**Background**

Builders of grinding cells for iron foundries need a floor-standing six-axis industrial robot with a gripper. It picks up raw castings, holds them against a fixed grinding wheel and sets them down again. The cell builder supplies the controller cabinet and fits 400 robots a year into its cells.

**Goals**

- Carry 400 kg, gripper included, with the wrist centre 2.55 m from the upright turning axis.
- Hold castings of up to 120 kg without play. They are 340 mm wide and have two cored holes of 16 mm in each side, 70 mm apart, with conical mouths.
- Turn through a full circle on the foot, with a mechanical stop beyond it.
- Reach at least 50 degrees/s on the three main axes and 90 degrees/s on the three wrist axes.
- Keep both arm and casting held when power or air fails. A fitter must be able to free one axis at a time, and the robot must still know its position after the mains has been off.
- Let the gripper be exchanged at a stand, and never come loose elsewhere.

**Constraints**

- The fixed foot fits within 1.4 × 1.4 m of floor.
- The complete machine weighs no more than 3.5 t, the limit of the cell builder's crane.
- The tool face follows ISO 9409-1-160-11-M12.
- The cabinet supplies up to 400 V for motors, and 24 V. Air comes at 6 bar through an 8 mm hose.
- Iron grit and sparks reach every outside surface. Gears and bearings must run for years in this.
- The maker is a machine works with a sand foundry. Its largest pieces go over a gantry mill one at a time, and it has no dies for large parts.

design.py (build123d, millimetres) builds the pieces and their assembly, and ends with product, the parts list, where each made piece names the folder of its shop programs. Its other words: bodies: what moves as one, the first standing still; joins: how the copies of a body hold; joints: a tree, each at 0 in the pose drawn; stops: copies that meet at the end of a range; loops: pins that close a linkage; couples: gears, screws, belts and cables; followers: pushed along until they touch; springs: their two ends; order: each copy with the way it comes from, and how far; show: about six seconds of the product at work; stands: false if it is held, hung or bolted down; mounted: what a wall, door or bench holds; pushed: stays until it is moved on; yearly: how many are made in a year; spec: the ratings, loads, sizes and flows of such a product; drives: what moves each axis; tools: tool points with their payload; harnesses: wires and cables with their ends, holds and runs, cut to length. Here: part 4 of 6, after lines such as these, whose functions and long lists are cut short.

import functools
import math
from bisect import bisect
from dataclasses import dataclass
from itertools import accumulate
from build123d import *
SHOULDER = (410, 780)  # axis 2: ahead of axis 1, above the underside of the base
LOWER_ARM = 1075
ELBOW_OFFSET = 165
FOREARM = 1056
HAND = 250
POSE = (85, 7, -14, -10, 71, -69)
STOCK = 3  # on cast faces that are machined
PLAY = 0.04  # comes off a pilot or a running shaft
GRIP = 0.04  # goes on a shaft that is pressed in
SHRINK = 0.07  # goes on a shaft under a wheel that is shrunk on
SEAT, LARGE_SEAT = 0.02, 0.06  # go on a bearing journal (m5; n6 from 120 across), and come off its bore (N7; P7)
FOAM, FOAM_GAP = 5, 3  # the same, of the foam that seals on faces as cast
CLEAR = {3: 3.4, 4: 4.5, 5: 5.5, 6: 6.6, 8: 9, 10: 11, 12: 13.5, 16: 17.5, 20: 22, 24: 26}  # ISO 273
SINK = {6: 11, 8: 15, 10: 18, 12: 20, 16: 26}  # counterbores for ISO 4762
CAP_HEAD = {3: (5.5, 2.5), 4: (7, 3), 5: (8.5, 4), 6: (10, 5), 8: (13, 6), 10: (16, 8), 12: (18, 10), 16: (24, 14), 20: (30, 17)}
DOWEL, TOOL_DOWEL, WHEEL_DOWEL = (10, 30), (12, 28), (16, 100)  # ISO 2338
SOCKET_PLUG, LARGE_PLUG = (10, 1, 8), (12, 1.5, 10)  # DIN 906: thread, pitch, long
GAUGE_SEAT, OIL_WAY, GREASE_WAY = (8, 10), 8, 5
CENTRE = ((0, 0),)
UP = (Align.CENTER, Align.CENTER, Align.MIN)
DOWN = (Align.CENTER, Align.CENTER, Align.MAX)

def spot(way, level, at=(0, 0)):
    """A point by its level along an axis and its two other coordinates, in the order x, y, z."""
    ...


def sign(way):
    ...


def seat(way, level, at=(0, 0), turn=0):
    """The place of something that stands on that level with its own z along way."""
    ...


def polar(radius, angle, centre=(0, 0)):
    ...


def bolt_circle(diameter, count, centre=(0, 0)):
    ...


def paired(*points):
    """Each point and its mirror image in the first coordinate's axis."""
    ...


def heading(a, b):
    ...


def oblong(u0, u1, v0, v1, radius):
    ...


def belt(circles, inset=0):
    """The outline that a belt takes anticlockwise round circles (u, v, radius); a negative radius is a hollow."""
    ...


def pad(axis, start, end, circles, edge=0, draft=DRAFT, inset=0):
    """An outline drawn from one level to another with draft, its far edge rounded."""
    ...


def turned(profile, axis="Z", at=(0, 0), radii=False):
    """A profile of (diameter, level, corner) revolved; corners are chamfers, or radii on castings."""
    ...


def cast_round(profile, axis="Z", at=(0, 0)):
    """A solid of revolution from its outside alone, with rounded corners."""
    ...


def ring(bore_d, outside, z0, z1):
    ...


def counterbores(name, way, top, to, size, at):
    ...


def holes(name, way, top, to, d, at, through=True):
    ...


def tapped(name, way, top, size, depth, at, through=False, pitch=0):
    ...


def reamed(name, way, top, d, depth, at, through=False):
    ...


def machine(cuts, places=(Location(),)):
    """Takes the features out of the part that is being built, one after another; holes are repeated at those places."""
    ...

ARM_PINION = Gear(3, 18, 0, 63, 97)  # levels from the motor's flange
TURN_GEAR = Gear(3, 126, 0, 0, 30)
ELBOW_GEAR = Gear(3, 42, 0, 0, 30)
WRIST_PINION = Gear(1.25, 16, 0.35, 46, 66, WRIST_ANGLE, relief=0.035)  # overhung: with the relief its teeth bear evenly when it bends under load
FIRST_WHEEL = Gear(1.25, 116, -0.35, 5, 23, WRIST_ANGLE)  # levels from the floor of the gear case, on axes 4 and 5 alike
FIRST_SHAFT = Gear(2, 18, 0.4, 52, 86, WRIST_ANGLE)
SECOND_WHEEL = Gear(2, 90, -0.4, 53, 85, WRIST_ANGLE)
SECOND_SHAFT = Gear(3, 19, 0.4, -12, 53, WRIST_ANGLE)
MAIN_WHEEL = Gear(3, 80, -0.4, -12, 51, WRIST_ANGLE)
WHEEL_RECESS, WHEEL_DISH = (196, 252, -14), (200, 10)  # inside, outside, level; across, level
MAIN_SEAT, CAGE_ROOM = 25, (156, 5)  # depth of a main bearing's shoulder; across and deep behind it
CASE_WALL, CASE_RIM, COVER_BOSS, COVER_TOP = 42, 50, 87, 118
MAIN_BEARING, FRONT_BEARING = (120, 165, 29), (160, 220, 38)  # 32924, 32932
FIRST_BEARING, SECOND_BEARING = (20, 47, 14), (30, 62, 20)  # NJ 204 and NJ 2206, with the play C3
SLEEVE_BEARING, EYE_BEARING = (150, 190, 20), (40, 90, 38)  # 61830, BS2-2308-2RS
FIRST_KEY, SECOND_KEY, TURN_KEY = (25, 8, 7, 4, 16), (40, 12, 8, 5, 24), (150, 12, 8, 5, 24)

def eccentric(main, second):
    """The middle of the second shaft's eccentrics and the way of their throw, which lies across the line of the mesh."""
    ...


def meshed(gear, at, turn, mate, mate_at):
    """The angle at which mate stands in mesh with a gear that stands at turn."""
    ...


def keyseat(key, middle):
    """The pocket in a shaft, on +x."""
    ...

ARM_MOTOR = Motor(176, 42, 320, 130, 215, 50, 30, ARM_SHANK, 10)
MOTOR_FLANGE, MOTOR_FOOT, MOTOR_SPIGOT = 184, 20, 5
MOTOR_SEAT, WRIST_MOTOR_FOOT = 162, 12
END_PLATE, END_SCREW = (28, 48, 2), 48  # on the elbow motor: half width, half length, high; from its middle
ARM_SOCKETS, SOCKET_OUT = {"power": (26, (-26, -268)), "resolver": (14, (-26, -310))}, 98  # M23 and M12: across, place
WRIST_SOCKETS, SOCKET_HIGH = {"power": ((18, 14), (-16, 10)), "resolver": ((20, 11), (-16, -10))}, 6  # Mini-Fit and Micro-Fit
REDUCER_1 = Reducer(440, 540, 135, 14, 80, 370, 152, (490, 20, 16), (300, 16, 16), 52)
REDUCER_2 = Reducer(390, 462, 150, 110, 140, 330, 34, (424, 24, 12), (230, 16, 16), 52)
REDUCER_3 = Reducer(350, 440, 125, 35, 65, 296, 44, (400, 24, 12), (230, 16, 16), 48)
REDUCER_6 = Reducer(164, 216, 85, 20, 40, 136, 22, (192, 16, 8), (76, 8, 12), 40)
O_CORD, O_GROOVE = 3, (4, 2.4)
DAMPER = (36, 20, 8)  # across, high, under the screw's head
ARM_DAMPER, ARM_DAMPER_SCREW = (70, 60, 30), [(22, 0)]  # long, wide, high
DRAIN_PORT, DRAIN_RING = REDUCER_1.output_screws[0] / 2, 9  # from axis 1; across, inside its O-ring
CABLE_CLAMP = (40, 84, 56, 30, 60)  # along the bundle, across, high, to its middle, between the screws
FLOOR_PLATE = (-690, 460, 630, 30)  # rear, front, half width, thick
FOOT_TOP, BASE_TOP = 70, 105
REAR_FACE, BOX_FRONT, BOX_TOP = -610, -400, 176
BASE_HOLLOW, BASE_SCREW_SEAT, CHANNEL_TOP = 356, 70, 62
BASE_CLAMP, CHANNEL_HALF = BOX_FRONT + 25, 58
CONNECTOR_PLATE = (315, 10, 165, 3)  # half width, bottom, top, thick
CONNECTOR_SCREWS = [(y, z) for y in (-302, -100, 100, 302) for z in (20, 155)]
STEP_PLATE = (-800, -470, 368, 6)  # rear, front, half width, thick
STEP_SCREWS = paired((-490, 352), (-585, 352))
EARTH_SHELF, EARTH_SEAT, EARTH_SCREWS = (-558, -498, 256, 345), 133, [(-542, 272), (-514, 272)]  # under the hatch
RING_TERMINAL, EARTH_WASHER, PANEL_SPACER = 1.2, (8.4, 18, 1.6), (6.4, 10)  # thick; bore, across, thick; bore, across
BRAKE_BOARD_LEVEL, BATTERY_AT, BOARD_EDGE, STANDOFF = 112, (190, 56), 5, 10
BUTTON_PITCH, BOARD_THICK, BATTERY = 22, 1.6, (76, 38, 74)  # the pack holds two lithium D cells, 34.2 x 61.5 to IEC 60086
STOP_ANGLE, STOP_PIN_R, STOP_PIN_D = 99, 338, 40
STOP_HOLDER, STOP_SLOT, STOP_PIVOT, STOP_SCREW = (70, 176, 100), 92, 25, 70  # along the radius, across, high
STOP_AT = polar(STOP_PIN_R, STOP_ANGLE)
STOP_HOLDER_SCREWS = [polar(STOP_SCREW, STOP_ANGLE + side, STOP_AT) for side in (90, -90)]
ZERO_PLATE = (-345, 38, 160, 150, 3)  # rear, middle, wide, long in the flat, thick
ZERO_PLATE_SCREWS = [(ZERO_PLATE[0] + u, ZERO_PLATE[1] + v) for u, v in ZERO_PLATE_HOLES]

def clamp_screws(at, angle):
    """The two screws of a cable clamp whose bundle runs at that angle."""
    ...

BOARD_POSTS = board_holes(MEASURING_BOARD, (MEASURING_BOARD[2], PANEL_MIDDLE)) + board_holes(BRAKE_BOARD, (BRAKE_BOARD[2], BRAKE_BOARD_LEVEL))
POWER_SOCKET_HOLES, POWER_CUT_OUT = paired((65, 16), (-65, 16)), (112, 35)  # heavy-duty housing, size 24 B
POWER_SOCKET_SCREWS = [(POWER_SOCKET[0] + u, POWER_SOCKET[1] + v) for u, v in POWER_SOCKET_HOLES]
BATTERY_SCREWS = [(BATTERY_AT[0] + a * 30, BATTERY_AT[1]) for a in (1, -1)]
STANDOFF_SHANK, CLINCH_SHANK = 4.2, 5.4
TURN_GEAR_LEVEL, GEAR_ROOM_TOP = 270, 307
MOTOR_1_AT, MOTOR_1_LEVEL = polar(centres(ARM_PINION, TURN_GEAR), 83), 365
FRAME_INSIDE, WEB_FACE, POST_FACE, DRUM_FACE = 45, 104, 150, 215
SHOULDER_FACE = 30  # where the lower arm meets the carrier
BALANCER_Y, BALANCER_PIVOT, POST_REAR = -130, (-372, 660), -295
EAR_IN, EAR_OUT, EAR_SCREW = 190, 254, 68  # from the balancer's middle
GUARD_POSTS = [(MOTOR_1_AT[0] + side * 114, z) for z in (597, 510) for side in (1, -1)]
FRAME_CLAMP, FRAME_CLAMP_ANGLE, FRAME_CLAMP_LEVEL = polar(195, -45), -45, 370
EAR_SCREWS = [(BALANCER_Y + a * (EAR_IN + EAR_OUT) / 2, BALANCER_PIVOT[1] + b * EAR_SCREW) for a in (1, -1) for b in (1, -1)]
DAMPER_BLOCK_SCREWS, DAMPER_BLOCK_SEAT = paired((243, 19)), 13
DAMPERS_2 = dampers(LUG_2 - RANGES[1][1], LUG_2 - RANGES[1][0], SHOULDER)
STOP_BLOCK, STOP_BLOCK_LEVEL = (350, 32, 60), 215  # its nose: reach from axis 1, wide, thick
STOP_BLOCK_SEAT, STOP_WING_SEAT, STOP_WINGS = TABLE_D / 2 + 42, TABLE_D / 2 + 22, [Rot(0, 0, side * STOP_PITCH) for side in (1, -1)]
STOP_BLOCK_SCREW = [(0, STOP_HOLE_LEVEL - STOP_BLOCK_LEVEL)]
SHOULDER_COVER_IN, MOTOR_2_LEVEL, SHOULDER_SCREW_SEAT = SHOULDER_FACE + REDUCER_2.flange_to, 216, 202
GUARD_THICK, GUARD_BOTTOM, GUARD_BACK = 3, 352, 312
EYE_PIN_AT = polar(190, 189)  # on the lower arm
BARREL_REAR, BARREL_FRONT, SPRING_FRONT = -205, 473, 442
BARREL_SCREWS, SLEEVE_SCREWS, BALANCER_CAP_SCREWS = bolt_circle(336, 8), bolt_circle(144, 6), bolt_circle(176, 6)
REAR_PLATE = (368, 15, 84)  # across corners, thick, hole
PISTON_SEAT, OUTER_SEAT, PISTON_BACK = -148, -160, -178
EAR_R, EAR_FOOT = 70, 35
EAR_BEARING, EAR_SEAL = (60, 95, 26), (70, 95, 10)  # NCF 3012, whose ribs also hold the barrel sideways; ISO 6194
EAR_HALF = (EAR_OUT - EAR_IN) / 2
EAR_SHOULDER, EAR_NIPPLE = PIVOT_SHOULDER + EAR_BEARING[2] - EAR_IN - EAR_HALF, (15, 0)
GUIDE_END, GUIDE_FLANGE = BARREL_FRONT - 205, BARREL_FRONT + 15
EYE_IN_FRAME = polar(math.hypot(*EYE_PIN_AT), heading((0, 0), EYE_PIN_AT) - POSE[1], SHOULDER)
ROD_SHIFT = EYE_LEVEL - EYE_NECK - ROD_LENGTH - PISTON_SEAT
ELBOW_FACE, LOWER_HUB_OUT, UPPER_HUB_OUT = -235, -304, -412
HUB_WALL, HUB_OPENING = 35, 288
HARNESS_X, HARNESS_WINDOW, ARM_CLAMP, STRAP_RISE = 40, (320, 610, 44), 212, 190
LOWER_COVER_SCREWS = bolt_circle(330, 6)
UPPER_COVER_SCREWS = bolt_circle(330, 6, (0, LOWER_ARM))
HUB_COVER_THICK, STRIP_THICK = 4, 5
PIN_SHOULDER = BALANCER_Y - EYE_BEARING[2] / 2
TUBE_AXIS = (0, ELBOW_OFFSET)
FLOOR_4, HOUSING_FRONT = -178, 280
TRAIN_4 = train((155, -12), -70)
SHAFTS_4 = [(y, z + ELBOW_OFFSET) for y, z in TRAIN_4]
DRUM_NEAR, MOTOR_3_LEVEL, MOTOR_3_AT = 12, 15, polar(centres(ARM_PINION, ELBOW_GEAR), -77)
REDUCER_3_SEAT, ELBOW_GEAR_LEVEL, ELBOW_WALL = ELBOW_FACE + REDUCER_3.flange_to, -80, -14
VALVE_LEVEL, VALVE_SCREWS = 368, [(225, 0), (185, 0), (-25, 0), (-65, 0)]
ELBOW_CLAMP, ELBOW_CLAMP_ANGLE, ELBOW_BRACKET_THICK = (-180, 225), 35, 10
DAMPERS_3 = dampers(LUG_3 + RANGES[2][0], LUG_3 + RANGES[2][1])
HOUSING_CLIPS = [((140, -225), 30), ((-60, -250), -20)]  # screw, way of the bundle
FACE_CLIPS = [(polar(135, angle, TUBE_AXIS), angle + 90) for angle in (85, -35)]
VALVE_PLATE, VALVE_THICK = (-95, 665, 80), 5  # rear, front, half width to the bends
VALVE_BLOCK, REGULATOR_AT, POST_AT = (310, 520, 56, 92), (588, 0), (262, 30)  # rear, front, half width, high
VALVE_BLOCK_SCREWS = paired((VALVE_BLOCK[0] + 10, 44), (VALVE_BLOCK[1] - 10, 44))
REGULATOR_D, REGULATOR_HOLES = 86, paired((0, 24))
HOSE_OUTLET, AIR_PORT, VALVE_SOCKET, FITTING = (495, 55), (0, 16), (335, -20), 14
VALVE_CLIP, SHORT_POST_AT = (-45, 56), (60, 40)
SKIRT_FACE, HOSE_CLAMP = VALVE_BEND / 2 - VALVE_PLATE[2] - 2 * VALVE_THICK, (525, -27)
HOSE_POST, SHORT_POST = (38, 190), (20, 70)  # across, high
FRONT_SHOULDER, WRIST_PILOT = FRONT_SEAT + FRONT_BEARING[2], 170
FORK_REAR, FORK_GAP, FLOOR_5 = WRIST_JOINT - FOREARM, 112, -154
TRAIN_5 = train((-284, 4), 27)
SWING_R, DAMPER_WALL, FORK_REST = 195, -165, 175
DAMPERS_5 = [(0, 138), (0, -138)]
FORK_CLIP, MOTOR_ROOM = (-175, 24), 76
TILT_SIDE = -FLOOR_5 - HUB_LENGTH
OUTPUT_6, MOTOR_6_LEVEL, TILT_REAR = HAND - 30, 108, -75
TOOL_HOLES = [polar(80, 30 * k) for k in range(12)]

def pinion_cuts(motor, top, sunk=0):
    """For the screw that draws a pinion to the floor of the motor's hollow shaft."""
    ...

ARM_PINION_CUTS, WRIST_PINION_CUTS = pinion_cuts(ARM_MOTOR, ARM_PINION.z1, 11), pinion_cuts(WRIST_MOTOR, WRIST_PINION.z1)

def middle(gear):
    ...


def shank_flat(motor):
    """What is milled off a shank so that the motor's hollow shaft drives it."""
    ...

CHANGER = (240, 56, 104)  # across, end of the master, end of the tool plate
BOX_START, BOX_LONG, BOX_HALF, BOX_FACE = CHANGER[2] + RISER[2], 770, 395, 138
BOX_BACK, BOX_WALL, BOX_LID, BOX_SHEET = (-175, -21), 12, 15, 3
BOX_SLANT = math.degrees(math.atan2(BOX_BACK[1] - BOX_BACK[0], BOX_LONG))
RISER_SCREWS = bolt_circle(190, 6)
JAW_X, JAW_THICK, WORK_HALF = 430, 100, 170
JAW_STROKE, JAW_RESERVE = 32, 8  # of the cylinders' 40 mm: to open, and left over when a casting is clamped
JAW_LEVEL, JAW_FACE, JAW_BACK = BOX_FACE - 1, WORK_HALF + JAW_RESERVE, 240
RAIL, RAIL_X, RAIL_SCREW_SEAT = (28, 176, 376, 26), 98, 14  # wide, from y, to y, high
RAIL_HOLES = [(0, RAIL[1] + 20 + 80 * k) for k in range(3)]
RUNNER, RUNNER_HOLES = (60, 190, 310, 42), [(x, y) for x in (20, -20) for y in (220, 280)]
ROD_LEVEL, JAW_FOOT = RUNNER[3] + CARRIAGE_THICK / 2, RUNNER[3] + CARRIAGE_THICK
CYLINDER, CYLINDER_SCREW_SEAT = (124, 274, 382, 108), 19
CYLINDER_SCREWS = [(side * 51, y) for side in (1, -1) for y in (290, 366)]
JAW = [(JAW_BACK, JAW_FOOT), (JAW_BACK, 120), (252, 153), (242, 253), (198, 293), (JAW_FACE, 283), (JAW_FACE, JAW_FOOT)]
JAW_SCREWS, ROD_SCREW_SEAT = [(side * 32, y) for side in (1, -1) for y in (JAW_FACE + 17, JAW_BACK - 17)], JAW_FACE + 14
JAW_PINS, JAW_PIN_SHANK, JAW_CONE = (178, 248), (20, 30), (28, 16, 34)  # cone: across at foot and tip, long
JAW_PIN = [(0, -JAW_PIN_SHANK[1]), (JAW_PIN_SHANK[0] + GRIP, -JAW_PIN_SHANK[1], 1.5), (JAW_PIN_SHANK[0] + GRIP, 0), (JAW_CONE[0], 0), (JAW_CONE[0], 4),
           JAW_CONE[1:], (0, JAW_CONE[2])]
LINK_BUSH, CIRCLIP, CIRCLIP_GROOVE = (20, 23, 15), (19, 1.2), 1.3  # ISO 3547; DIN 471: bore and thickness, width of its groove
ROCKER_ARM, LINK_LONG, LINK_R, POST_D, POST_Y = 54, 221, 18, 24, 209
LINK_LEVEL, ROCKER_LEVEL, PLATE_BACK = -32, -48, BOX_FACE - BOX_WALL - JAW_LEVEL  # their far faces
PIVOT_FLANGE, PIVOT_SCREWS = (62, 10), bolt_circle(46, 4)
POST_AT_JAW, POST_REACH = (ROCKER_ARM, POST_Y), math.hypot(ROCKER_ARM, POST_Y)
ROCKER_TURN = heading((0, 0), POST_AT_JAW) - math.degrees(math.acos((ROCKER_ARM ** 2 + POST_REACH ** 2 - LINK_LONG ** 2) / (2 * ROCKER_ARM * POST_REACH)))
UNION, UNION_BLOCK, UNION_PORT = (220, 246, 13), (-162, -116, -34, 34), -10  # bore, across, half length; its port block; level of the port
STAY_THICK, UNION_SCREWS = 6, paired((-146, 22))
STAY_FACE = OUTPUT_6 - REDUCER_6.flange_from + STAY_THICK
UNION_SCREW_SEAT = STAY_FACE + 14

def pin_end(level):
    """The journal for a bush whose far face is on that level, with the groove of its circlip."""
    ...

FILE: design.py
ROCKER_PIVOT = [*pin_end(ROCKER_LEVEL), (30, pin_end(ROCKER_LEVEL)[-1][1]), (30, PLATE_BACK - PIVOT_FLANGE[1]), (PIVOT_FLANGE[0], PLATE_BACK - PIVOT_FLANGE[1], 0.5),
                (PIVOT_FLANGE[0], PLATE_BACK, 0.5), (LINK_BUSH[0] - PLAY, PLATE_BACK), (LINK_BUSH[0] - PLAY, -1, 1), (0, -1)]
ROCKER_PIVOT_CUTS = [holes("screws", "+Z", PLATE_BACK, PLATE_BACK - PIVOT_FLANGE[1], CLEAR[8], PIVOT_SCREWS)]
ROCKER, LINK = oblong(-ROCKER_ARM - LINK_R, ROCKER_ARM + LINK_R, -22, 22, 12), oblong(-LINK_R, LINK_LONG + LINK_R, -LINK_R, LINK_R, 16)
ROCKER_CUTS = [reamed("bush seat", "+Z", LINK_BUSH[2], *LINK_BUSH[1:], CENTRE, through=True),
               reamed("pins", "+Z", LINK_BUSH[2], *LINK_BUSH[::2], [(side * ROCKER_ARM, 0) for side in (1, -1)], through=True)]
LINK_CUTS = [reamed("bush seats", "+Z", LINK_BUSH[2], *LINK_BUSH[1:], [(0, 0), (LINK_LONG, 0)], through=True)]


def make_lever(outline, cuts):
    with BuildPart() as lever:
        extrude(belt(outline), LINK_BUSH[2])
        machine(cuts)
    return lever.part


def make_rocker_pivot():
    with BuildPart() as pivot:
        add(turned(ROCKER_PIVOT))
        machine(ROCKER_PIVOT_CUTS)
    return pivot.part


JAW_CUTS = [tapped("screws", "-Y", JAW_FOOT, 12, 24, [(y, JAW_THICK / 2 + x) for x, y in JAW_SCREWS]),
            reamed("pins", "-X", JAW_FACE, JAW_PIN_SHANK[0], JAW_PIN_SHANK[1] + 1, [(z, JAW_THICK / 2) for z in JAW_PINS])]


def jaw_blank():
    with BuildSketch() as blank:
        Polygon(*JAW, align=None)
        fillet(blank.vertices(), 6)
    return blank.sketch


def make_jaw():
    blank = jaw_blank()
    with BuildPart() as jaw:
        extrude(blank, JAW_THICK)
        machine(JAW_CUTS)
    return jaw.part


WORK, WORK_PARTING, WORK_TOP = oblong(350, 790, -WORK_HALF, WORK_HALF, 60), 350, 450


def make_workpiece():
    """The raw casting that the robot holds to the wheel"""
    with BuildPart() as work:
        add(pad("Z", WORK_PARTING, BOX_FACE, WORK, draft=3))
        add(pad("Z", WORK_PARTING, WORK_TOP, WORK, edge=45, draft=3))
        add(cast_round([(130, -100), (110, -330), (140, -336, 4), (140, -365, 6), (70, -372, 5), (60, -410, 8)], "Y", (630, WORK_PARTING)))
        for x in (460, 570, 680):
            add(pad("Z", WORK_TOP - 5, WORK_TOP + 16, [(x, 0, 42)], edge=5, draft=5))
        add(pad("Z", BOX_FACE, WORK_TOP - 18, WORK, edge=24, inset=24), mode=Mode.SUBTRACT)
        pins = [(JAW_X, JAW_LEVEL + z) for z in JAW_PINS]
        add([seat(way, -sign(way) * JAW_FACE, at) * turned(JAW_PIN) for way in ("+Y", "-Y") for at in pins], mode=Mode.SUBTRACT)
        machine([holes("cored holes", "+Y", WORK_HALF, -WORK_HALF, JAW_CONE[1], pins)])
    return work.part


# ---------------------------------------------------------------- bought units
def octagon(square, corner, z0, z1):
    a, b = square / 2, square / 2 - corner
    points = [(a, -b), (a, b), (b, a), (-b, a), (-a, b), (-a, -b), (-b, -a), (b, -a)]
    return Solid.extrude(Face(Wire.make_polygon([(*p, z0) for p in points])), (0, 0, z1 - z0))


def o_groove(d, level, way):
    return ring(d + 4, d + 4 + 2 * O_GROOVE[0], *sorted((level, level + way * O_GROOVE[1])))


def make_motor_case(m):
    """The flange lies on z = 0 and the shaft points to +z."""
    screws, inside = bolt_circle(m.screw_circle, 4), m.square - 14
    with BuildPart() as case:
        if m is ARM_MOTOR:
            add(octagon(MOTOR_FLANGE, 10, -MOTOR_FOOT, 0))
            for relief, z0, z1 in ((0, -222, -MOTOR_FOOT), (4, -m.length + 1, -MOTOR_FOOT), (0, 20 - m.length, -224), (0, -m.length, 18 - m.length)):
                add(octagon(m.square - relief, m.corner, z0, z1))
            chamfer(case.faces().sort_by(Axis.Z)[0].edges(), 4)
            for d, at in ARM_SOCKETS.values():
                add(seat("+X", 0, at) * ring(0, d, m.square / 2 - 2, SOCKET_OUT))
            machine([holes("screws", "+Z", 0, -MOTOR_FOOT, CLEAR[12], screws)])
        else:
            add(octagon(m.square, 18, -WRIST_MOTOR_FOOT, 0))
            add(octagon(m.square, m.corner, -0.85 * m.length, -WRIST_MOTOR_FOOT))
            add(turned([(0, -m.length), (100, -m.length, 4), (100, -100), (0, -100)]))
            for size, at in WRIST_SOCKETS.values():
                with Locations((*at, -m.length)):
                    Box(*size, SOCKET_HIGH, align=DOWN)
            machine([holes("screws", "+Z", 0, -WRIST_MOTOR_FOOT, CLEAR[8], screws)])
        add(turned([(0, 0), (m.spigot - PLAY, 0), (m.spigot - PLAY, MOTOR_SPIGOT, 1), (0, MOTOR_SPIGOT)]))
        add(o_groove(m.spigot, 0, -1), mode=Mode.SUBTRACT)
        for d, z0, z1 in ((inside, -0.62, -0.1), (inside, -0.82, -0.68), (0.45 * m.square, -0.95, -0.82), (m.shaft + PLAY, -0.7, 0.1)):
            add(ring(0, d, z0 * m.length, z1 * m.length), mode=Mode.SUBTRACT)
    return case.part


def make_elbow_motor():
    (wide, long, high), end = END_PLATE, -ARM_MOTOR.length
    case, screw = make_motor_case(ARM_MOTOR), make_screw(8, 6)
    with BuildPart() as motor:
        add(case)
        add(pad("Z", end, end - high, oblong(-wide, wide, -long, long, 4), draft=0))
        add([seat("-Z", end, (side * END_SCREW, 0)) * screw for side in (1, -1)])
    return motor.part


def make_stator(m):
    inside, gap = m.square - 14, 0.56 * m.square
    with BuildPart() as stator:
        add(ring(gap, inside, -0.55 * m.length, -0.17 * m.length))
        add(turned([(gap + 8, -0.61 * m.length, 4), (inside - 10, -0.61 * m.length, 4), (inside - 10, -0.11 * m.length, 4), (gap + 8, -0.11 * m.length, 4)]))
    return stator.part


def make_brake(m):
    with BuildPart() as brake:
        add(ring(m.shaft + 4, m.square - 14, -0.82 * m.length, -0.68 * m.length))
        add(ring(0, 0.7 * m.square + 2, -0.72 * m.length - 0.2, -0.7 * m.length + 0.2), mode=Mode.SUBTRACT)
    return brake.part


def make_resolver(m):
    with BuildPart() as resolver:
        add(ring(m.shaft + 1, 0.45 * m.square, -0.93 * m.length, -0.86 * m.length))
    return resolver.part


def make_rotor(m):
    with BuildPart() as rotor:
        for d, z0, z1 in ((m.shaft, -0.94 * m.length, m.nose), (0.56 * m.square - 2, -0.55 * m.length, -0.17 * m.length),
                          (0.7 * m.square, -0.72 * m.length, -0.7 * m.length)):
            add(ring(0, d, z0, z1))
        add(ring(0, m.shank[0], m.shank[2], m.nose) - shank_flat(m), mode=Mode.SUBTRACT)
        machine([holes("centre screw", "+Z", m.shank[2], m.thread_end, m.screw, CENTRE)])
    return rotor.part


def race(r):
    return round((r.carrier + r.body) / 2)


def crank_circle(r):
    return (r.hollow + r.carrier) / 2


def crank_d(r):
    return round(0.15 * (r.carrier - r.hollow))


def output_depth(r):
    return 2 * r.output_screws[2] - 1


def make_reducer_case(r):
    screws = bolt_circle(*r.case_screws[:2])
    with BuildPart() as case:
        add(turned([(race(r), 6), (r.body - PLAY, 6, 1), (r.body - PLAY, r.flange_from), (r.flange, r.flange_from, 1), (r.flange, r.flange_to, 1),
                    (r.body - PLAY, r.flange_to), (r.body - PLAY, r.high, 1), (race(r), r.high)]))
        with Locations((0, 0, r.high / 2)), PolarLocations(race(r) / 2, r.pins):
            Cylinder(r.body / 70, 0.3 * r.high)
        add(o_groove(r.body, r.flange_to, -1), mode=Mode.SUBTRACT)
        machine([holes("screws", "+Z", r.flange_to, r.flange_from, CLEAR[r.case_screws[2]], screws)])
        if r is REDUCER_1:
            machine([counterbores("screw seats", "-Z", r.flange_from, r.flange_from + 17, 16, screws)])
    return case.part


def make_carrier(r):
    with BuildPart() as carrier:
        add(turned([(r.hollow, 0), (r.carrier - PLAY, 0, 1), (r.carrier - PLAY, 0.34 * r.high), (r.hollow, 0.34 * r.high)]))
        if r is REDUCER_1:
            add([o_groove(r.hollow, 0, 1), *(Pos(0, -DRAIN_PORT) * cut for cut in (o_groove(DRAIN_RING, 0, 1), ring(0, OIL_WAY, 0, r.high / 2)))], mode=Mode.SUBTRACT)
        else:
            Cylinder(r.hollow / 2 + 1, 10, align=UP)
        with Locations((0, 0, r.high / 2)), PolarLocations(crank_circle(r) / 2, 3, 60):
            Cylinder(crank_d(r), 0.4 * r.high)
        add(ring(r.hollow, r.carrier - PLAY, 0.66 * r.high, 0.86 * r.high))
        with Locations((0, 0, 0.3 * r.high)), PolarLocations(crank_circle(r) / 2, 3):
            Cylinder(crank_d(r) / 2, r.high, align=UP, mode=Mode.SUBTRACT)
        machine([holes("screws", "-Z", 0, output_depth(r), r.output_screws[2], bolt_circle(*r.output_screws[:2]))])
    return carrier.part


def make_cycloid_disc(r):
    """Its lobes are left off"""
    with BuildPart() as disc:
        with BuildSketch():
            Circle(race(r) / 2 - r.body / 70 - 0.5)
            Circle(r.hollow / 2 + 2, mode=Mode.SUBTRACT)
            with PolarLocations(crank_circle(r) / 2, 3):
                Circle(0.8 * crank_d(r), mode=Mode.SUBTRACT)
            with PolarLocations(crank_circle(r) / 2, 3, 60):
                Circle(crank_d(r) + 2, mode=Mode.SUBTRACT)
        extrude(amount=0.14 * r.high)
    return disc.part


def make_crank(r):
    """With its eccentric bearings and its planet gear, whose teeth are left off"""
    with BuildPart() as crank:
        for d, z0, z1 in ((crank_d(r), 0.3, 0.9), (1.6 * crank_d(r), 0.35, 0.65), (crank_circle(r) - r.hollow, 0.88, 0.98)):
            add(ring(0, d, z0 * r.high, z1 * r.high))
    return crank.part


def make_reducer_bearing(r):
    """Both rings and the row of balls between them."""
    inside, wide, step = r.carrier + PLAY, 0.16 * r.high, (race(r) - r.carrier) / 3
    with BuildPart() as bearing:
        add(ring(inside, race(r), 0, wide))
        for z0, z1 in ((0, wide / 4), (0.75 * wide, wide)):
            add(ring(inside + step, race(r) - step, z0, z1), mode=Mode.SUBTRACT)
    return bearing.part


INPUT_ENDS = {2: MOTOR_2_LEVEL - SHOULDER_FACE - 0.8 * REDUCER_2.high, 6: OUTPUT_6 - MOTOR_6_LEVEL - 0.8 * REDUCER_6.high}  # from the motor's flange


def make_input_gear(r, motor, top):
    d, flat_at, end = motor.shank
    with BuildPart() as gear:
        add(turned([(0, end), (d + SEAT, end, 1), (d + SEAT, motor.nose + 1), (r.hollow - 1, motor.nose + 1), (r.hollow - 1, top, 1), (0, top)]))
        add(shank_flat(motor), mode=Mode.SUBTRACT)
        machine(pinion_cuts(motor, top))
    return gear.part


TURN_JOURNAL = [(d, z - BASE_TOP, *edge) for d, z, *edge in (
    (TURN_KEY[0] + SHRINK, TURN_GEAR_LEVEL + 32), (TURN_KEY[0] - 2, TURN_GEAR_LEVEL + 34), (SLEEVE_BEARING[0] + GRIP, GEAR_ROOM_TOP),
    (SLEEVE_BEARING[0] + GRIP, GEAR_ROOM_TOP + SLEEVE_BEARING[2], 1))]

ELBOW_JOURNAL = [(d, y - ELBOW_FACE, *edge) for d, y, *edge in (
    (SECOND_KEY[0] + SHRINK, ELBOW_GEAR_LEVEL + 32, 1), (26, ELBOW_GEAR_LEVEL + 32), (26, ELBOW_WALL), (FIRST_BEARING[0] + SEAT, ELBOW_WALL),
    (FIRST_BEARING[0] + SEAT, ELBOW_WALL + FIRST_BEARING[2], 1))]


def make_input_shaft(r, key, gear_level, journal_steps, hollow=0):
    with BuildPart() as shaft:
        add(turned([(hollow, 0.2 * r.high), (r.hollow - PLAY, 0.2 * r.high), (r.hollow - PLAY, r.high), (r.hollow + 10, r.high), (r.hollow + 10, gear_level),
                    (key[0] + SHRINK, gear_level), *journal_steps, (hollow, journal_steps[-1][1])]))
        add(keyseat(key, gear_level + middle(TURN_GEAR)), mode=Mode.SUBTRACT)
    return shaft.part


def make_inner_ring(bearing):
    """With its row of rollers."""
    d, outside, wide = bearing
    with BuildPart() as inner:
        add(turned([(d, 0, 0.5), (d + 0.3 * (outside - d), 0), (d + 0.3 * (outside - d), wide), (d, wide, 0.5)]))
        add(ring(d + 2, d + 0.76 * (outside - d) - PLAY, 0.2 * wide + 0.02, 0.8 * wide - 0.02))
    return inner.part


def make_outer_ring(bearing):
    d, outside, wide = bearing
    with BuildPart() as outer:
        add(turned([(d + 0.68 * (outside - d), 0), (outside, 0, 0.5), (outside, wide, 0.5), (d + 0.68 * (outside - d), wide)]))
        add(ring(0, d + 0.76 * (outside - d), 0.2 * wide, 0.8 * wide), mode=Mode.SUBTRACT)
        if bearing is EYE_BEARING:
            add([ring(d + 0.3 * (outside - d) + 0.2, outside - 2, z, z + 2) for z in (1, wide - 3)])  # its two seals
    return outer.part


def make_seal(seal):
    """Drawn as moulded: the lip is smaller than its shaft, the rim larger than its seat."""
    d, outside, wide = seal[0] - 0.8, seal[1] + 0.4, seal[2]
    step = (outside - d) / 4
    with BuildPart() as lip:
        add(turned([(d + 2, 0), (outside, 0, 0.5), (outside, wide), (outside - step, wide), (outside - step, 0.3 * wide), (d + step, 0.3 * wide),
                    (d + step, 0.85 * wide), (d, 0.85 * wide), (d, 0.6 * wide)]))
    return lip.part


def make_o_ring(d):
    with BuildPart() as cord:
        Torus((d + 5 + O_CORD) / 2, O_CORD / 2)
    return cord.part


def make_round(profile):
    with BuildPart() as part:
        add(turned(profile))
    return part.part


def make_key(key):
    with BuildPart() as bar:
        add(keyseat(key, 0))
    return bar.part


def make_grommet(bore_d, groove, outside, wall):
    return make_round([(bore_d, -4, 1), (outside, -4, 1), (outside, 0), (groove, 0), (groove, wall), (outside, wall), (outside, wall + 4, 1), (bore_d, wall + 4, 1)])


def make_screw(d, length, washer=0):
    """washer: the thickness of a captive sealing washer."""
    head, socket = CAP_HEAD[d]
    with BuildPart() as screw:
        add(turned([(0, washer - length), (d, washer - length, 0.1 * d), (d, 0), (head, 0), (head, d + washer, 0.1 * d), (0, d + washer)]))
        if washer:
            Cylinder(head / 2 + 0.5, washer, align=UP)
        with BuildSketch(Plane.XY.offset(d + washer)):
            RegularPolygon(socket / 2, 6, major_radius=False)
        extrude(amount=-0.55 * d, mode=Mode.SUBTRACT)
    return screw.part


def make_socket_plug(d, pitch, long):
    with BuildPart() as plug:
        add(turned([(0, -long), (d, -long, 0.6 * pitch), (d, 0), (0, 0)]))
        with BuildSketch():
            RegularPolygon(d / 4, 6, major_radius=False)
        extrude(amount=-long / 2, mode=Mode.SUBTRACT)
    return plug.part


def make_arm_damper():
    with BuildPart() as damper:
        Box(*ARM_DAMPER, align=UP)
        fillet(damper.edges().filter_by(Axis.X), 3)
        machine([holes("screw", "+Z", DAMPER[2], 0, CLEAR[8], ARM_DAMPER_SCREW), counterbores("head", "+Z", ARM_DAMPER[2], DAMPER[2], 8, ARM_DAMPER_SCREW)])
    return damper.part


def make_dowel(d, length):
    return make_round([(0, 0), (d, 0, d / 10), (d, length, d / 10), (0, length)])


def make_pan_screw():
    with BuildPart() as screw:
        add(cast_round([(6, -16), (6, 0), (12, 0), (12, 4.6, 2.5)]))
        with Locations((0, 0, 4.6)):
            for angle in (0, 90):
                Box(6, 1.2, 5, rotation=(0, 0, angle), mode=Mode.SUBTRACT)
    return screw.part


def make_hexagon(across, high, d=0, length=0, bore_d=0):
    """A bolt, plug, nut or union: a hexagon on z = 0 with its shank below."""
    with BuildPart() as part:
        with BuildSketch():
            RegularPolygon(across / 2, 6, major_radius=False)
        extrude(amount=high)
        if d:
            add(turned([(0, -length), (d, -length, 0.6), (d, 0), (0, 0)]))
        if bore_d:
            Cylinder(bore_d / 2, 300, mode=Mode.SUBTRACT)
    return part.part


def make_cone_nipple():
    with BuildPart() as nipple:
        add(make_hexagon(11, 3, SOCKET_PLUG[0], 5.5))
        add(turned([(0, 3), (5, 3), (5, 6), (6.5, 7), (6.5, 8), (4, 9.5), (0, 9.5)]))
        Cylinder(1, 30, mode=Mode.SUBTRACT)
    return nipple.part


def make_circlip():
    with BuildPart() as clip:
        with BuildSketch():
            with Locations((-0.5, 0)):
                Circle(CIRCLIP[0] / 2 + 2.1)
            with Locations(*paired((CIRCLIP[0] / 2 + 1.6, 3))):
                Circle(2)
                Circle(1, mode=Mode.SUBTRACT)
            Circle(CIRCLIP[0] / 2, mode=Mode.SUBTRACT)
            Rectangle(CIRCLIP[0], 1.6, align=(Align.MIN, Align.CENTER), mode=Mode.SUBTRACT)
        extrude(amount=CIRCLIP[1])
    return clip.part


def make_standoff():
    return make_round([(3, -CONNECTOR_PLATE[3]), (STANDOFF_SHANK + 0.08, -CONNECTOR_PLATE[3], 0.2), (STANDOFF_SHANK + 0.08, 0), (6, 0), (6, STANDOFF), (3, STANDOFF)])


def make_cable_clamp(bundle):
    """Both halves as one"""
    long, wide, high, centre, pitch = CABLE_CLAMP
    screws = clamp_screws((0, 0), 0)
    with BuildPart() as clamp:
        Box(long, wide, high, align=UP)
        fillet(clamp.edges().filter_by(Axis.Z), 6)
        machine([holes("bundle", "+X", long, -long, bundle, [(0, centre)]), holes("screws", "+Z", high, 0, CLEAR[8], screws),
                 counterbores("heads", "+Z", high, CLAMP_SCREW_SEAT, 8, screws)])
    return clamp.part


def make_base_clamp(bundle):
    """A split rubber transit that grips the harness and shuts the channel to the board room; drawn as squeezed"""
    long, wide, high, centre, pitch = CABLE_CLAMP
    screws = clamp_screws((0, 0), 0)
    with BuildPart() as transit:
        add(pad("Z", CHANNEL_TOP + STOCK, 0, oblong(-long, long, -CHANNEL_HALF - 0.2, CHANNEL_HALF + 0.2, 12), edge=8))
        Box(long, 3 * CHANNEL_HALF, CHANNEL_TOP, align=UP, mode=Mode.INTERSECT)
        machine([holes("bundle", "+X", long, -long, bundle, [(0, centre)]), holes("screws", "+Z", CLAMP_NUT, 0, CLEAR[8], screws),
                 holes("threads", "+Z", high, CLAMP_NUT, 8, screws)])
    return transit.part


CLAMP_SCREW_SEAT, CLAMP_NUT, CLIP_REACH, CLIP_HIGH, CLIP_FOOT = 52, 44, 24, 18, 4


def make_cable_clip(bundle):
    """A P-clip: its screw stands on the origin, the bundle runs along x."""
    with BuildPart() as clip:
        with Locations((0, -CLIP_REACH / 2 + 4, 0)):
            Box(16, CLIP_REACH + 8, CLIP_FOOT, align=UP)
        with Locations((0, -CLIP_REACH, 0)):
            Box(16, 8, CLIP_HIGH, align=UP)
        add(seat("+X", 0, (-CLIP_REACH, CLIP_HIGH)) * ring(0, bundle + 6, -8, 8))
        machine([holes("bundle", "+X", 9, -9, bundle, [(-CLIP_REACH, CLIP_HIGH)]), holes("screw", "+Z", CLIP_FOOT, 0, CLEAR[6], CENTRE)])
    return clip.part


POWER_FLANGE = 4


def make_power_socket():
    with BuildPart() as socket:
        Box(140, 43, POWER_FLANGE, align=UP)
        Box(120, 42, 29, align=UP)
        Box(111, 34, 14, align=DOWN)
        fillet(socket.edges().filter_by(Axis.Z), 4)
        with Locations((0, 0, 29)):
            Box(104, 34, 14, align=DOWN, mode=Mode.SUBTRACT)
        machine([holes("screws", "+Z", POWER_FLANGE, 0, CLEAR[4], POWER_SOCKET_HOLES)])
    return socket.part


def make_battery():
    with BuildPart() as pack:
        Box(*BATTERY, align=UP)
        fillet(pack.edges().filter_by(Axis.Z), 8)
        machine([holes("screws", "-Z", 0, 10, 4, [(y - BATTERY_AT[0], 0) for y, z in BATTERY_SCREWS])])
    return pack.part


def make_valve_block():
    rear, front, half, high = VALVE_BLOCK
    with BuildPart() as block:
        add(pad("Z", 0, 30, oblong(rear, front, -half, half, 4), draft=0))
        for k in range(5):
            add(pad("Z", 30, high, oblong(rear + 6 + 40 * k, rear + 44 + 40 * k, 4 - half, half - 4, 5), edge=3, draft=0))
            add(seat("+Z", high, (rear + 25 + 40 * k, 20)) * ring(0, 12, 0, 8))
        add([place * ring(0, d, 0, FITTING) for place, d in ((seat("-Y", 4 - half, HOSE_OUTLET), 28), (seat("+X", front, AIR_PORT), 14), (seat("+Z", high, VALVE_SOCKET), 14))])
        machine([holes("screws", "-Z", 0, 18, 8, VALVE_BLOCK_SCREWS)])
    return block.part


def make_regulator():
    with BuildPart() as regulator:
        add(cast_round([(REGULATOR_D, 0), (REGULATOR_D, 40), (78, 42), (78, 82, 14)]))
        machine([holes("screws", "-Z", 0, 18, 8, REGULATOR_HOLES)])
    return regulator.part


def make_rotary_union():
    inner, across, half = UNION
    foot, screw_seat = STAY_FACE - HAND, UNION_SCREW_SEAT - HAND
    with BuildPart() as union:
        add(ring(inner, across, -half, half))
        add(pad("Z", foot, half, oblong(*UNION_BLOCK, 6), draft=0))
        add(seat("-X", UNION_BLOCK[0], (0, UNION_PORT)) * ring(0, 28, 0, FITTING))
        machine([holes("screws", "+Z", screw_seat, foot, CLEAR[6], UNION_SCREWS), counterbores("heads", "+Z", half, screw_seat, 6, UNION_SCREWS)])
    return union.part


def make_changer_master():
    neck = UNION[2] + 1
    with BuildPart() as master:
        add(turned([(0, -6), (100 - PLAY, -6, 1), (100 - PLAY, 0), (202, 0), (202, -neck), (UNION[0] - 0.1, -neck, 1), (UNION[0] - 0.1, neck),
                    (CHANGER[0], neck, 2), (CHANGER[0], CHANGER[1], 2), (0, CHANGER[1])]))
        machine([holes("screws", "+Z", 22, 0, CLEAR[12], TOOL_HOLES[1::2]), counterbores("heads", "+Z", CHANGER[1], 22, 12, TOOL_HOLES[1::2]),
                 holes("dowel", "-Z", 0, TOOL_DOWEL[1] / 2 + 1, TOOL_DOWEL[0] + PLAY, TOOL_HOLES[:1])])
    return master.part


def make_changer_plate():
    with BuildPart() as plate:
        add(turned([(0, CHANGER[1]), (CHANGER[0], CHANGER[1], 2), (CHANGER[0], CHANGER[2], 2), (0, CHANGER[2])]))
        machine([holes("key ways", "+Z", CHANGER[2], CHANGER[1], SINK[12], TOOL_HOLES[1::2]),
                 holes("screws", "+Z", CHANGER[2], CHANGER[2] - 30, 12, RISER_SCREWS)])
    return plate.part


MODULE, MODULE_PORT = (130, 64, 16, 88), (38, 52)  # wide, deep, from, to


def make_changer_module():
    wide, deep, z0, z1 = MODULE
    with BuildPart() as module:
        add(pad("Z", z0, z1, oblong(-wide / 2, wide / 2, 90, CHANGER[0] / 2 + deep, 10), edge=4, draft=0))
        Cylinder(CHANGER[0] / 2, 300, mode=Mode.SUBTRACT)
        for side in (1, -1):
            add(seat("+X", 0, (CHANGER[0] / 2 + deep / 2, MODULE_PORT[1])) * ring(0, 28, *sorted((side * 60, side * (wide / 2 + 2 * FITTING)))))
            add(seat("+Y", CHANGER[0] / 2 + deep, (side * MODULE_PORT[0], MODULE_PORT[1])) * ring(0, 22, 0, FITTING))
    return module.part


PISTON_STOP = CYLINDER[1] + 32  # the rod lock lies before it


def make_cylinder_body():
    wide, y0, y1, high = CYLINDER
    with BuildPart() as body:
        add(pad("Y", y0, y1, oblong(-wide / 2, wide / 2, 0, high, 5), draft=0))
        add(seat("+Y", PISTON_STOP, (0, ROD_LEVEL)) * ring(0, 80, 0, JAW_RESERVE + 20 + JAW_STROKE), mode=Mode.SUBTRACT)
        machine([holes("rod", "-Y", y0, PISTON_STOP + 1, 25, [(0, ROD_LEVEL)]), holes("screws", "+Z", high, 0, CLEAR[10], CYLINDER_SCREWS),
                 counterbores("heads", "+Z", high, CYLINDER_SCREW_SEAT, 10, CYLINDER_SCREWS)])
    return body.part


def make_cylinder_slide():
    piston = PISTON_STOP + JAW_RESERVE
    with BuildPart() as slide:
        add(turned([(0, JAW_BACK), (25 - PLAY, JAW_BACK, 1), (25 - PLAY, piston), (80 - 2 * PLAY, piston), (80 - 2 * PLAY, piston + 20), (0, piston + 20)],
                   "Y", (0, ROD_LEVEL)))
        machine([holes("screw", "-Y", JAW_BACK, JAW_BACK + 25, 12, [(0, ROD_LEVEL)])])
    return slide.part


def rail_section(gap=0):
    wide, y0, y1, high = RAIL
    side = [(wide / 2 + gap - groove, z) for groove, z in ((0, 0), (0, 10), (4, 14), (4, 17), (0, 21), (0, high + gap))]
    with BuildPart() as bar:
        with BuildSketch(Plane.XZ.offset(-y1)):
            Polygon(*side, *[(-x, z) for x, z in reversed(side)], align=None)
        extrude(amount=y1 - y0)
    return bar.part


def make_jaw_rail():
    with BuildPart() as rail:
        add(rail_section())
        machine([holes("screws", "+Z", RAIL[3], 0, CLEAR[8], RAIL_HOLES), counterbores("heads", "+Z", RAIL[3], RAIL_SCREW_SEAT, 8, RAIL_HOLES)])
    return rail.part


def make_jaw_runner():
    wide, y0, y1, high = RUNNER
    with BuildPart() as runner:
        add(pad("Y", y0 + 12, y1 - 12, oblong(-wide / 2, wide / 2, 7, high, 1), draft=0))
        add(pad("Y", y0, y1, oblong(1 - wide / 2, wide / 2 - 1, 8, high - 1, 3), draft=0))  # end caps and scrapers
        add(rail_section(PLAY / 2), mode=Mode.SUBTRACT)
        machine([holes("screws", "+Z", high, high - 12, 8, RUNNER_HOLES)])
    return runner.part


def make_lifting_eye():
    with BuildPart() as eye:
        add(turned([(0, -20.5), (12, -20.5, 1), (12, 0), (30, 0), (24, 10), (0, 10)]))
        with Locations((0, 0, 30)):
            Torus(21, 6, rotation=(0, 90, 0))
    return eye.part


# ---------------------------------------------------------------- where the links stand
BASE = Pos(0, 0, FLOOR_PLATE[3]) * Rot(0, 0, 90)
FRAME = BASE * Rot(0, 0, POSE[0])
ARM = FRAME * Pos(spot("Y", 0, SHOULDER)) * Rot(0, POSE[1], 0)
HOUSING = ARM * Pos(0, 0, LOWER_ARM) * Rot(0, POSE[2], 0)
FORE = HOUSING * Pos(0, 0, ELBOW_OFFSET) * Rot(POSE[3], 0, 0)
WRIST = FORE * Pos(FOREARM, 0, 0)
TILT = WRIST * Rot(0, POSE[4], 0)
TOOL = TILT * Pos(HAND, 0, 0) * Rot(POSE[5], 0, 0)
BALANCER = FRAME * Pos(spot("Y", BALANCER_Y, BALANCER_PIVOT)) * Rot(0, -heading(BALANCER_PIVOT, EYE_IN_FRAME), 0)
EARS = [FRAME * Pos(spot("Y", BALANCER_Y + side * (EAR_IN + EAR_HALF), BALANCER_PIVOT)) * Rot(turn, 0, 0) for side, turn in ((1, 0), (-1, 180))]
GUIDE = BALANCER * seat("+X", 0)
STOP = BASE * seat("+Z", FOOT_TOP, STOP_AT, STOP_ANGLE)
BLOCK = FRAME * seat("+Z", STOP_BLOCK_LEVEL, turn=STOP_ANGLE + 180)
PANEL = BASE * seat("+X", REAR_FACE - FOAM_GAP - CONNECTOR_PLATE[3])
VALVES = HOUSING * Pos(0, 0, VALVE_LEVEL + VALVE_THICK)
GRIPPER_BACK = TOOL * Pos(BOX_START, 0, BOX_BACK[0]) * Rot(0, -BOX_SLANT, 0) * Pos(0, 0, -BOX_SHEET)
CYLINDERS = [TOOL * Pos(JAW_X, 0, JAW_LEVEL) * Rot(0, 0, turn) for turn in (0, 180)]
RAILS = [place * Pos(side * RAIL_X, 0, 0) for place in CYLINDERS for side in (1, -1)]
ROCKER_ENDS = [place * Rot(0, 0, ROCKER_TURN) for place in CYLINDERS]
ROCKER_PINS = [place * seat("-Z", ROCKER_LEVEL + LINK_LEVEL + LINK_BUSH[2], (ROCKER_ARM, 0)) for place in ROCKER_ENDS]
JAW_POSTS = [place * Pos(*POST_AT_JAW) for place in CYLINDERS]
LINKS_AT = [place * seat("+Z", LINK_LEVEL, turn=heading(POST_AT_JAW, polar(ROCKER_ARM, ROCKER_TURN))) for place in JAW_POSTS]
LINK_JOINTS = [*[place * Pos(0, 0, ROCKER_LEVEL) for place in (ROCKER_ENDS[0], *ROCKER_PINS)], *LINKS_AT]
ROD_PLACE, OUTER_PLACE = (BALANCER * seat("+X", level + ROD_SHIFT) for level in (PISTON_SEAT, OUTER_SEAT))
EYE_BEARING_PLACE = ARM * seat("+Y", PIN_SHOULDER, EYE_PIN_AT)

REDUCERS = {1: REDUCER_1, 2: REDUCER_2, 3: REDUCER_3, 6: REDUCER_6}
CASES = {1: FRAME * seat("+Z", BASE_TOP), 2: FRAME * seat("+Y", SHOULDER_FACE, SHOULDER), 3: HOUSING * seat("+Y", ELBOW_FACE), 6: TILT * seat("-X", OUTPUT_6)}
CARRIERS = {1: BASE * seat("+Z", BASE_TOP, turn=90), 2: ARM * seat("+Y", SHOULDER_FACE), 3: ARM * seat("+Y", ELBOW_FACE, (0, LOWER_ARM)),
            6: TOOL * seat("-X", OUTPUT_6 - HAND)}
MOTORS = {1: FRAME * seat("-Z", MOTOR_1_LEVEL, MOTOR_1_AT), 2: FRAME * seat("-Y", MOTOR_2_LEVEL, SHOULDER, -90),
          3: HOUSING * seat("-Y", MOTOR_3_LEVEL, MOTOR_3_AT, 180), 4: HOUSING * seat("-X", FLOOR_4 + CASE_WALL, SHAFTS_4[0]),
          5: WRIST * seat("-Y", FLOOR_5 + CASE_WALL, TRAIN_5[0]), 6: TILT * seat("+X", MOTOR_6_LEVEL)}
GEAR_CASES = {4: (HOUSING * seat("-X", FLOOR_4, TUBE_AXIS), [(u, -v) for u, v in TRAIN_4]), 5: (WRIST * seat("-Y", FLOOR_5), TRAIN_5)}
ROTORS = {1: MOTORS[1] * Rot(0, 0, -meshed(TURN_GEAR, (0, 0), 0, ARM_PINION, MOTOR_1_AT)), 2: MOTORS[2],
          3: HOUSING * seat("-Y", MOTOR_3_LEVEL, MOTOR_3_AT, meshed(ELBOW_GEAR, (0, 0), 0, ARM_PINION, MOTOR_3_AT)), 6: MOTORS[6]}
WHEELS, SECOND_SHAFTS, FIRST_SHAFTS, ECCENTRICS = {}, {}, {}, []
SECOND_LEVELS = (WHEEL_RECESS[2] - SECOND_BEARING[2], COVER_BOSS)
for axis, (floor, (motor_at, first_at, second_at)) in GEAR_CASES.items():
    second_turn = meshed(MAIN_WHEEL, (0, 0), -POSE[axis - 1], SECOND_SHAFT, second_at)
    first_turn = meshed(SECOND_WHEEL, second_at, second_turn, FIRST_SHAFT, first_at)
    WHEELS[axis] = floor * Rot(0, 0, -POSE[axis - 1])
    SECOND_SHAFTS[axis] = floor * seat("+Z", 0, second_at, second_turn)
    FIRST_SHAFTS[axis] = floor * seat("+Z", 0, first_at, first_turn)
    ECCENTRICS += [floor * seat("+Z", 0, *eccentric((0, 0), second_at)) * seat(*side) for side in (("-Z", WHEEL_RECESS[2]), ("+Z", COVER_BOSS))]
    ROTORS[axis] = MOTORS[axis] * Rot(0, 0, meshed(FIRST_WHEEL, first_at, first_turn, WRIST_PINION, motor_at))
NEAR_CHEEK = WRIST * seat("+Y", -FLOOR_5)
MAIN_SEATS = [GEAR_CASES[4][0], GEAR_CASES[5][0], NEAR_CHEEK]
BEARINGS = {  # name: trade name, size, places
    "Sleeve bearing": ("ball bearing 61830", SLEEVE_BEARING, [FRAME * Pos(0, 0, GEAR_ROOM_TOP)]),
    "Eye bearing": ("sealed spherical roller bearing BS2-2308-2RS", EYE_BEARING, [EYE_BEARING_PLACE]),
    "Ear bearing": ("full complement roller bearing NCF 3012", EAR_BEARING, [ear * seat("-Y", EAR_SHOULDER) for ear in EARS]),
    "Front bearing": ("taper roller bearing 32932", FRONT_BEARING, [FORE * seat("-X", FRONT_SHOULDER)]),
    "Main bearing": ("taper roller bearing 32924", MAIN_BEARING, [p * Pos(0, 0, -MAIN_SEAT) for p in MAIN_SEATS]),
    "First bearing": ("roller bearing NJ 204 C3", FIRST_BEARING, [p * Pos(0, 0, z) for p in FIRST_SHAFTS.values() for z in (-FIRST_BEARING[2], COVER_BOSS)]
                      + [HOUSING * seat("+Y", ELBOW_WALL)]),
    "Second bearing": ("roller bearing NJ 2206 C3", SECOND_BEARING, [p * Pos(0, 0, z) for p in SECOND_SHAFTS.values() for z in SECOND_LEVELS]),
}
CLAMPS = [BASE * seat("-Z", CHANNEL_TOP, (BASE_CLAMP, 0)), FRAME * seat("+Z", FRAME_CLAMP_LEVEL, FRAME_CLAMP, FRAME_CLAMP_ANGLE),
          ARM * seat("-Y", LOWER_HUB_OUT - STRIP_THICK, (HARNESS_X, ARM_CLAMP), 90), HOUSING * seat("+X", HOUSING_FRONT + ELBOW_BRACKET_THICK, ELBOW_CLAMP, ELBOW_CLAMP_ANGLE),
          HOUSING * Pos(0, 0, VALVE_LEVEL) * seat("-Y", SKIRT_FACE, HOSE_CLAMP, 90)]
CLIPS = {  # copy: body, place
    "Clip 29-1": ("arm housing", HOUSING * seat("+X", HOUSING_FRONT, *FACE_CLIPS[0])),
    "Clip 26-1": ("arm housing", HOUSING * seat("+X", HOUSING_FRONT, *FACE_CLIPS[1])),
    **{f"Clip 26-{n}": ("arm housing", HOUSING * seat("+Y", DRUM_NEAR, at, 180 - way)) for n, (at, way) in enumerate(HOUSING_CLIPS, 2)},
    "Clip 14-1": ("forearm", WRIST * seat("+Y", -FLOOR_5, FORK_CLIP, 180)),
    "Clip 10-1": ("arm housing", VALVES * Pos(*VALVE_CLIP)),
    "Clip 6-1": ("arm housing", VALVES * seat("+Z", HOSE_POST[1], POST_AT)),
    "Clip 6-2": ("arm housing", VALVES * seat("+Z", SHORT_POST[1], SHORT_POST_AT)),
}
CABLE_BUSH = TILT * seat("+Y", TILT_SIDE + 4)
DAMPER_BODIES = ("frame", "arm housing")
ARM_DAMPERS, DAMPER_BLOCKS = ([link * seat("-Y", level, *pair[k]) for link, level, pairs in ((FRAME, FRAME_INSIDE, DAMPERS_2), (HOUSING, REDUCER_3_SEAT, DAMPERS_3))
                               for pair in pairs] for k in (0, 1))
WRIST_DAMPERS = [WRIST * seat("+X", DAMPER_WALL, at) for at in DAMPERS_5]

# ---------------------------------------------------------------- screws: size, body, frame, side of the heads, level under them, places
# Cap screws are of class 12.9; they, the guard posts and the rod eye go in with thread locker.
FIXINGS = {
    "step plate": ("M8x20", "base", BASE, "+Z", BOX_TOP + STEP_PLATE[3], STEP_SCREWS),
    "stop holder": ("M20x130", "base", BASE, "+Z", FOOT_TOP + STOP_HOLDER[2], STOP_HOLDER_SCREWS),
    "stop pin": ("M12x70", "base", STOP, "+X", STOP_HOLDER[0] / 2, [(0, STOP_PIVOT)]),
    "stop block": ("M16x60", "frame", BLOCK, "+X", STOP_BLOCK_SEAT, STOP_BLOCK_SCREW),
    **{f"stop wing {n}": ("M16x40", "frame", BLOCK * wing, "+X", STOP_WING_SEAT, STOP_BLOCK_SCREW) for n, wing in enumerate(STOP_WINGS, 1)},
    "zero plate": ("M8x12", "base", BASE, "+Z", FOOT_TOP + STOCK + ZERO_PLATE[4], ZERO_PLATE_SCREWS),
    "connector plate": ("M6x16", "base", BASE, "-X", REAR_FACE - FOAM_GAP - CONNECTOR_PLATE[3], CONNECTOR_SCREWS),
    "earth": ("M8x16", "base", BASE, "+Z", EARTH_SEAT + RING_TERMINAL + EARTH_WASHER[2], EARTH_SCREWS),
    "boards": ("M3x8", "base", PANEL, "+Z", CONNECTOR_PLATE[3] + STANDOFF + BOARD_THICK, BOARD_POSTS),
    "power socket": ("M4x10", "base", PANEL, "-Z", -POWER_FLANGE, POWER_SOCKET_SCREWS),
    "battery": ("M4x10", "base", PANEL, "-Z", 0, BATTERY_SCREWS),
    "carrier 1": ("M16x60", "base", BASE, "-Z", BASE_SCREW_SEAT, bolt_circle(*REDUCER_1.output_screws[:2])),
    "case 1": ("M16x80", "frame", CASES[1], "-Z", REDUCER_1.flange_from + 17, bolt_circle(*REDUCER_1.case_screws[:2])),
    "case 2": ("M12x90", "frame", FRAME, "+Y", SHOULDER_SCREW_SEAT, bolt_circle(*REDUCER_2.case_screws[:2], SHOULDER)),
    **{f"motor {k}": ("M12x35", body, MOTORS[k], "-Z", -MOTOR_FOOT, bolt_circle(ARM_MOTOR.screw_circle, 4))
       for k, body in ((1, "frame"), (2, "frame"), (3, "arm housing"))},
    "motor guard": ("M10x20", "frame", FRAME, "+Y", GUARD_BACK + GUARD_THICK, GUARD_POSTS),
    **{f"arm damper {n + 1}": ("M8x20", DAMPER_BODIES[n // 2], place, "+Z", DAMPER[2], ARM_DAMPER_SCREW) for n, place in enumerate(ARM_DAMPERS)},
    **{f"damper block {n + 1}": ("M16x35", DAMPER_BODIES[n // 2], place, "+Z", DAMPER_BLOCK_SEAT, DAMPER_BLOCK_SCREWS) for n, place in enumerate(DAMPER_BLOCKS)},
    **{f"damper {n}": ("M8x20", "forearm", place, "+Z", DAMPER[2], CENTRE) for n, place in enumerate(WRIST_DAMPERS, 1)},
    **{f"pinion {k}": (size, f"rotor {k}", ROTORS[k], "+Z", level, CENTRE) for size, level, axes in (
        ("M10x120", ARM_PINION_CUTS[0].to, (1, 3)), ("M10x100", INPUT_ENDS[2], [2]), ("M6x80", WRIST_PINION.z1, (4, 5)), ("M6x60", INPUT_ENDS[6], [6])) for k in axes},
    "ears": ("M16x60", "frame", FRAME, "-X", POST_REAR - EAR_FOOT, EAR_SCREWS),
    "rod guide": ("M10x30", "balancer", BALANCER, "+X", GUIDE_FLANGE, SLEEVE_SCREWS),
    "balancer plate": ("M12x40", "balancer", BALANCER, "-X", BARREL_REAR - REAR_PLATE[1], BARREL_SCREWS),
    "balancer cap": ("M6x20", "balancer", BALANCER, "-X", BARREL_REAR - REAR_PLATE[1] - 8, BALANCER_CAP_SCREWS),
    "carrier 2": ("M16x60", "lower arm", CARRIERS[2], "-Z", -HUB_WALL, bolt_circle(*REDUCER_2.output_screws[:2])),
    "carrier 3": ("M16x60", "lower arm", CARRIERS[3], "-Z", -HUB_WALL, bolt_circle(*REDUCER_3.output_screws[:2])),
    "lower hub cover": ("M6x16", "lower arm", ARM, "-Y", LOWER_HUB_OUT - HUB_COVER_THICK, LOWER_COVER_SCREWS),
    "upper hub cover": ("M6x16", "lower arm", ARM, "-Y", UPPER_HUB_OUT - HUB_COVER_THICK, UPPER_COVER_SCREWS),
    "case 3": ("M12x50", "arm housing", CASES[3], "-Z", REDUCER_3.flange_from, bolt_circle(*REDUCER_3.case_screws[:2])),
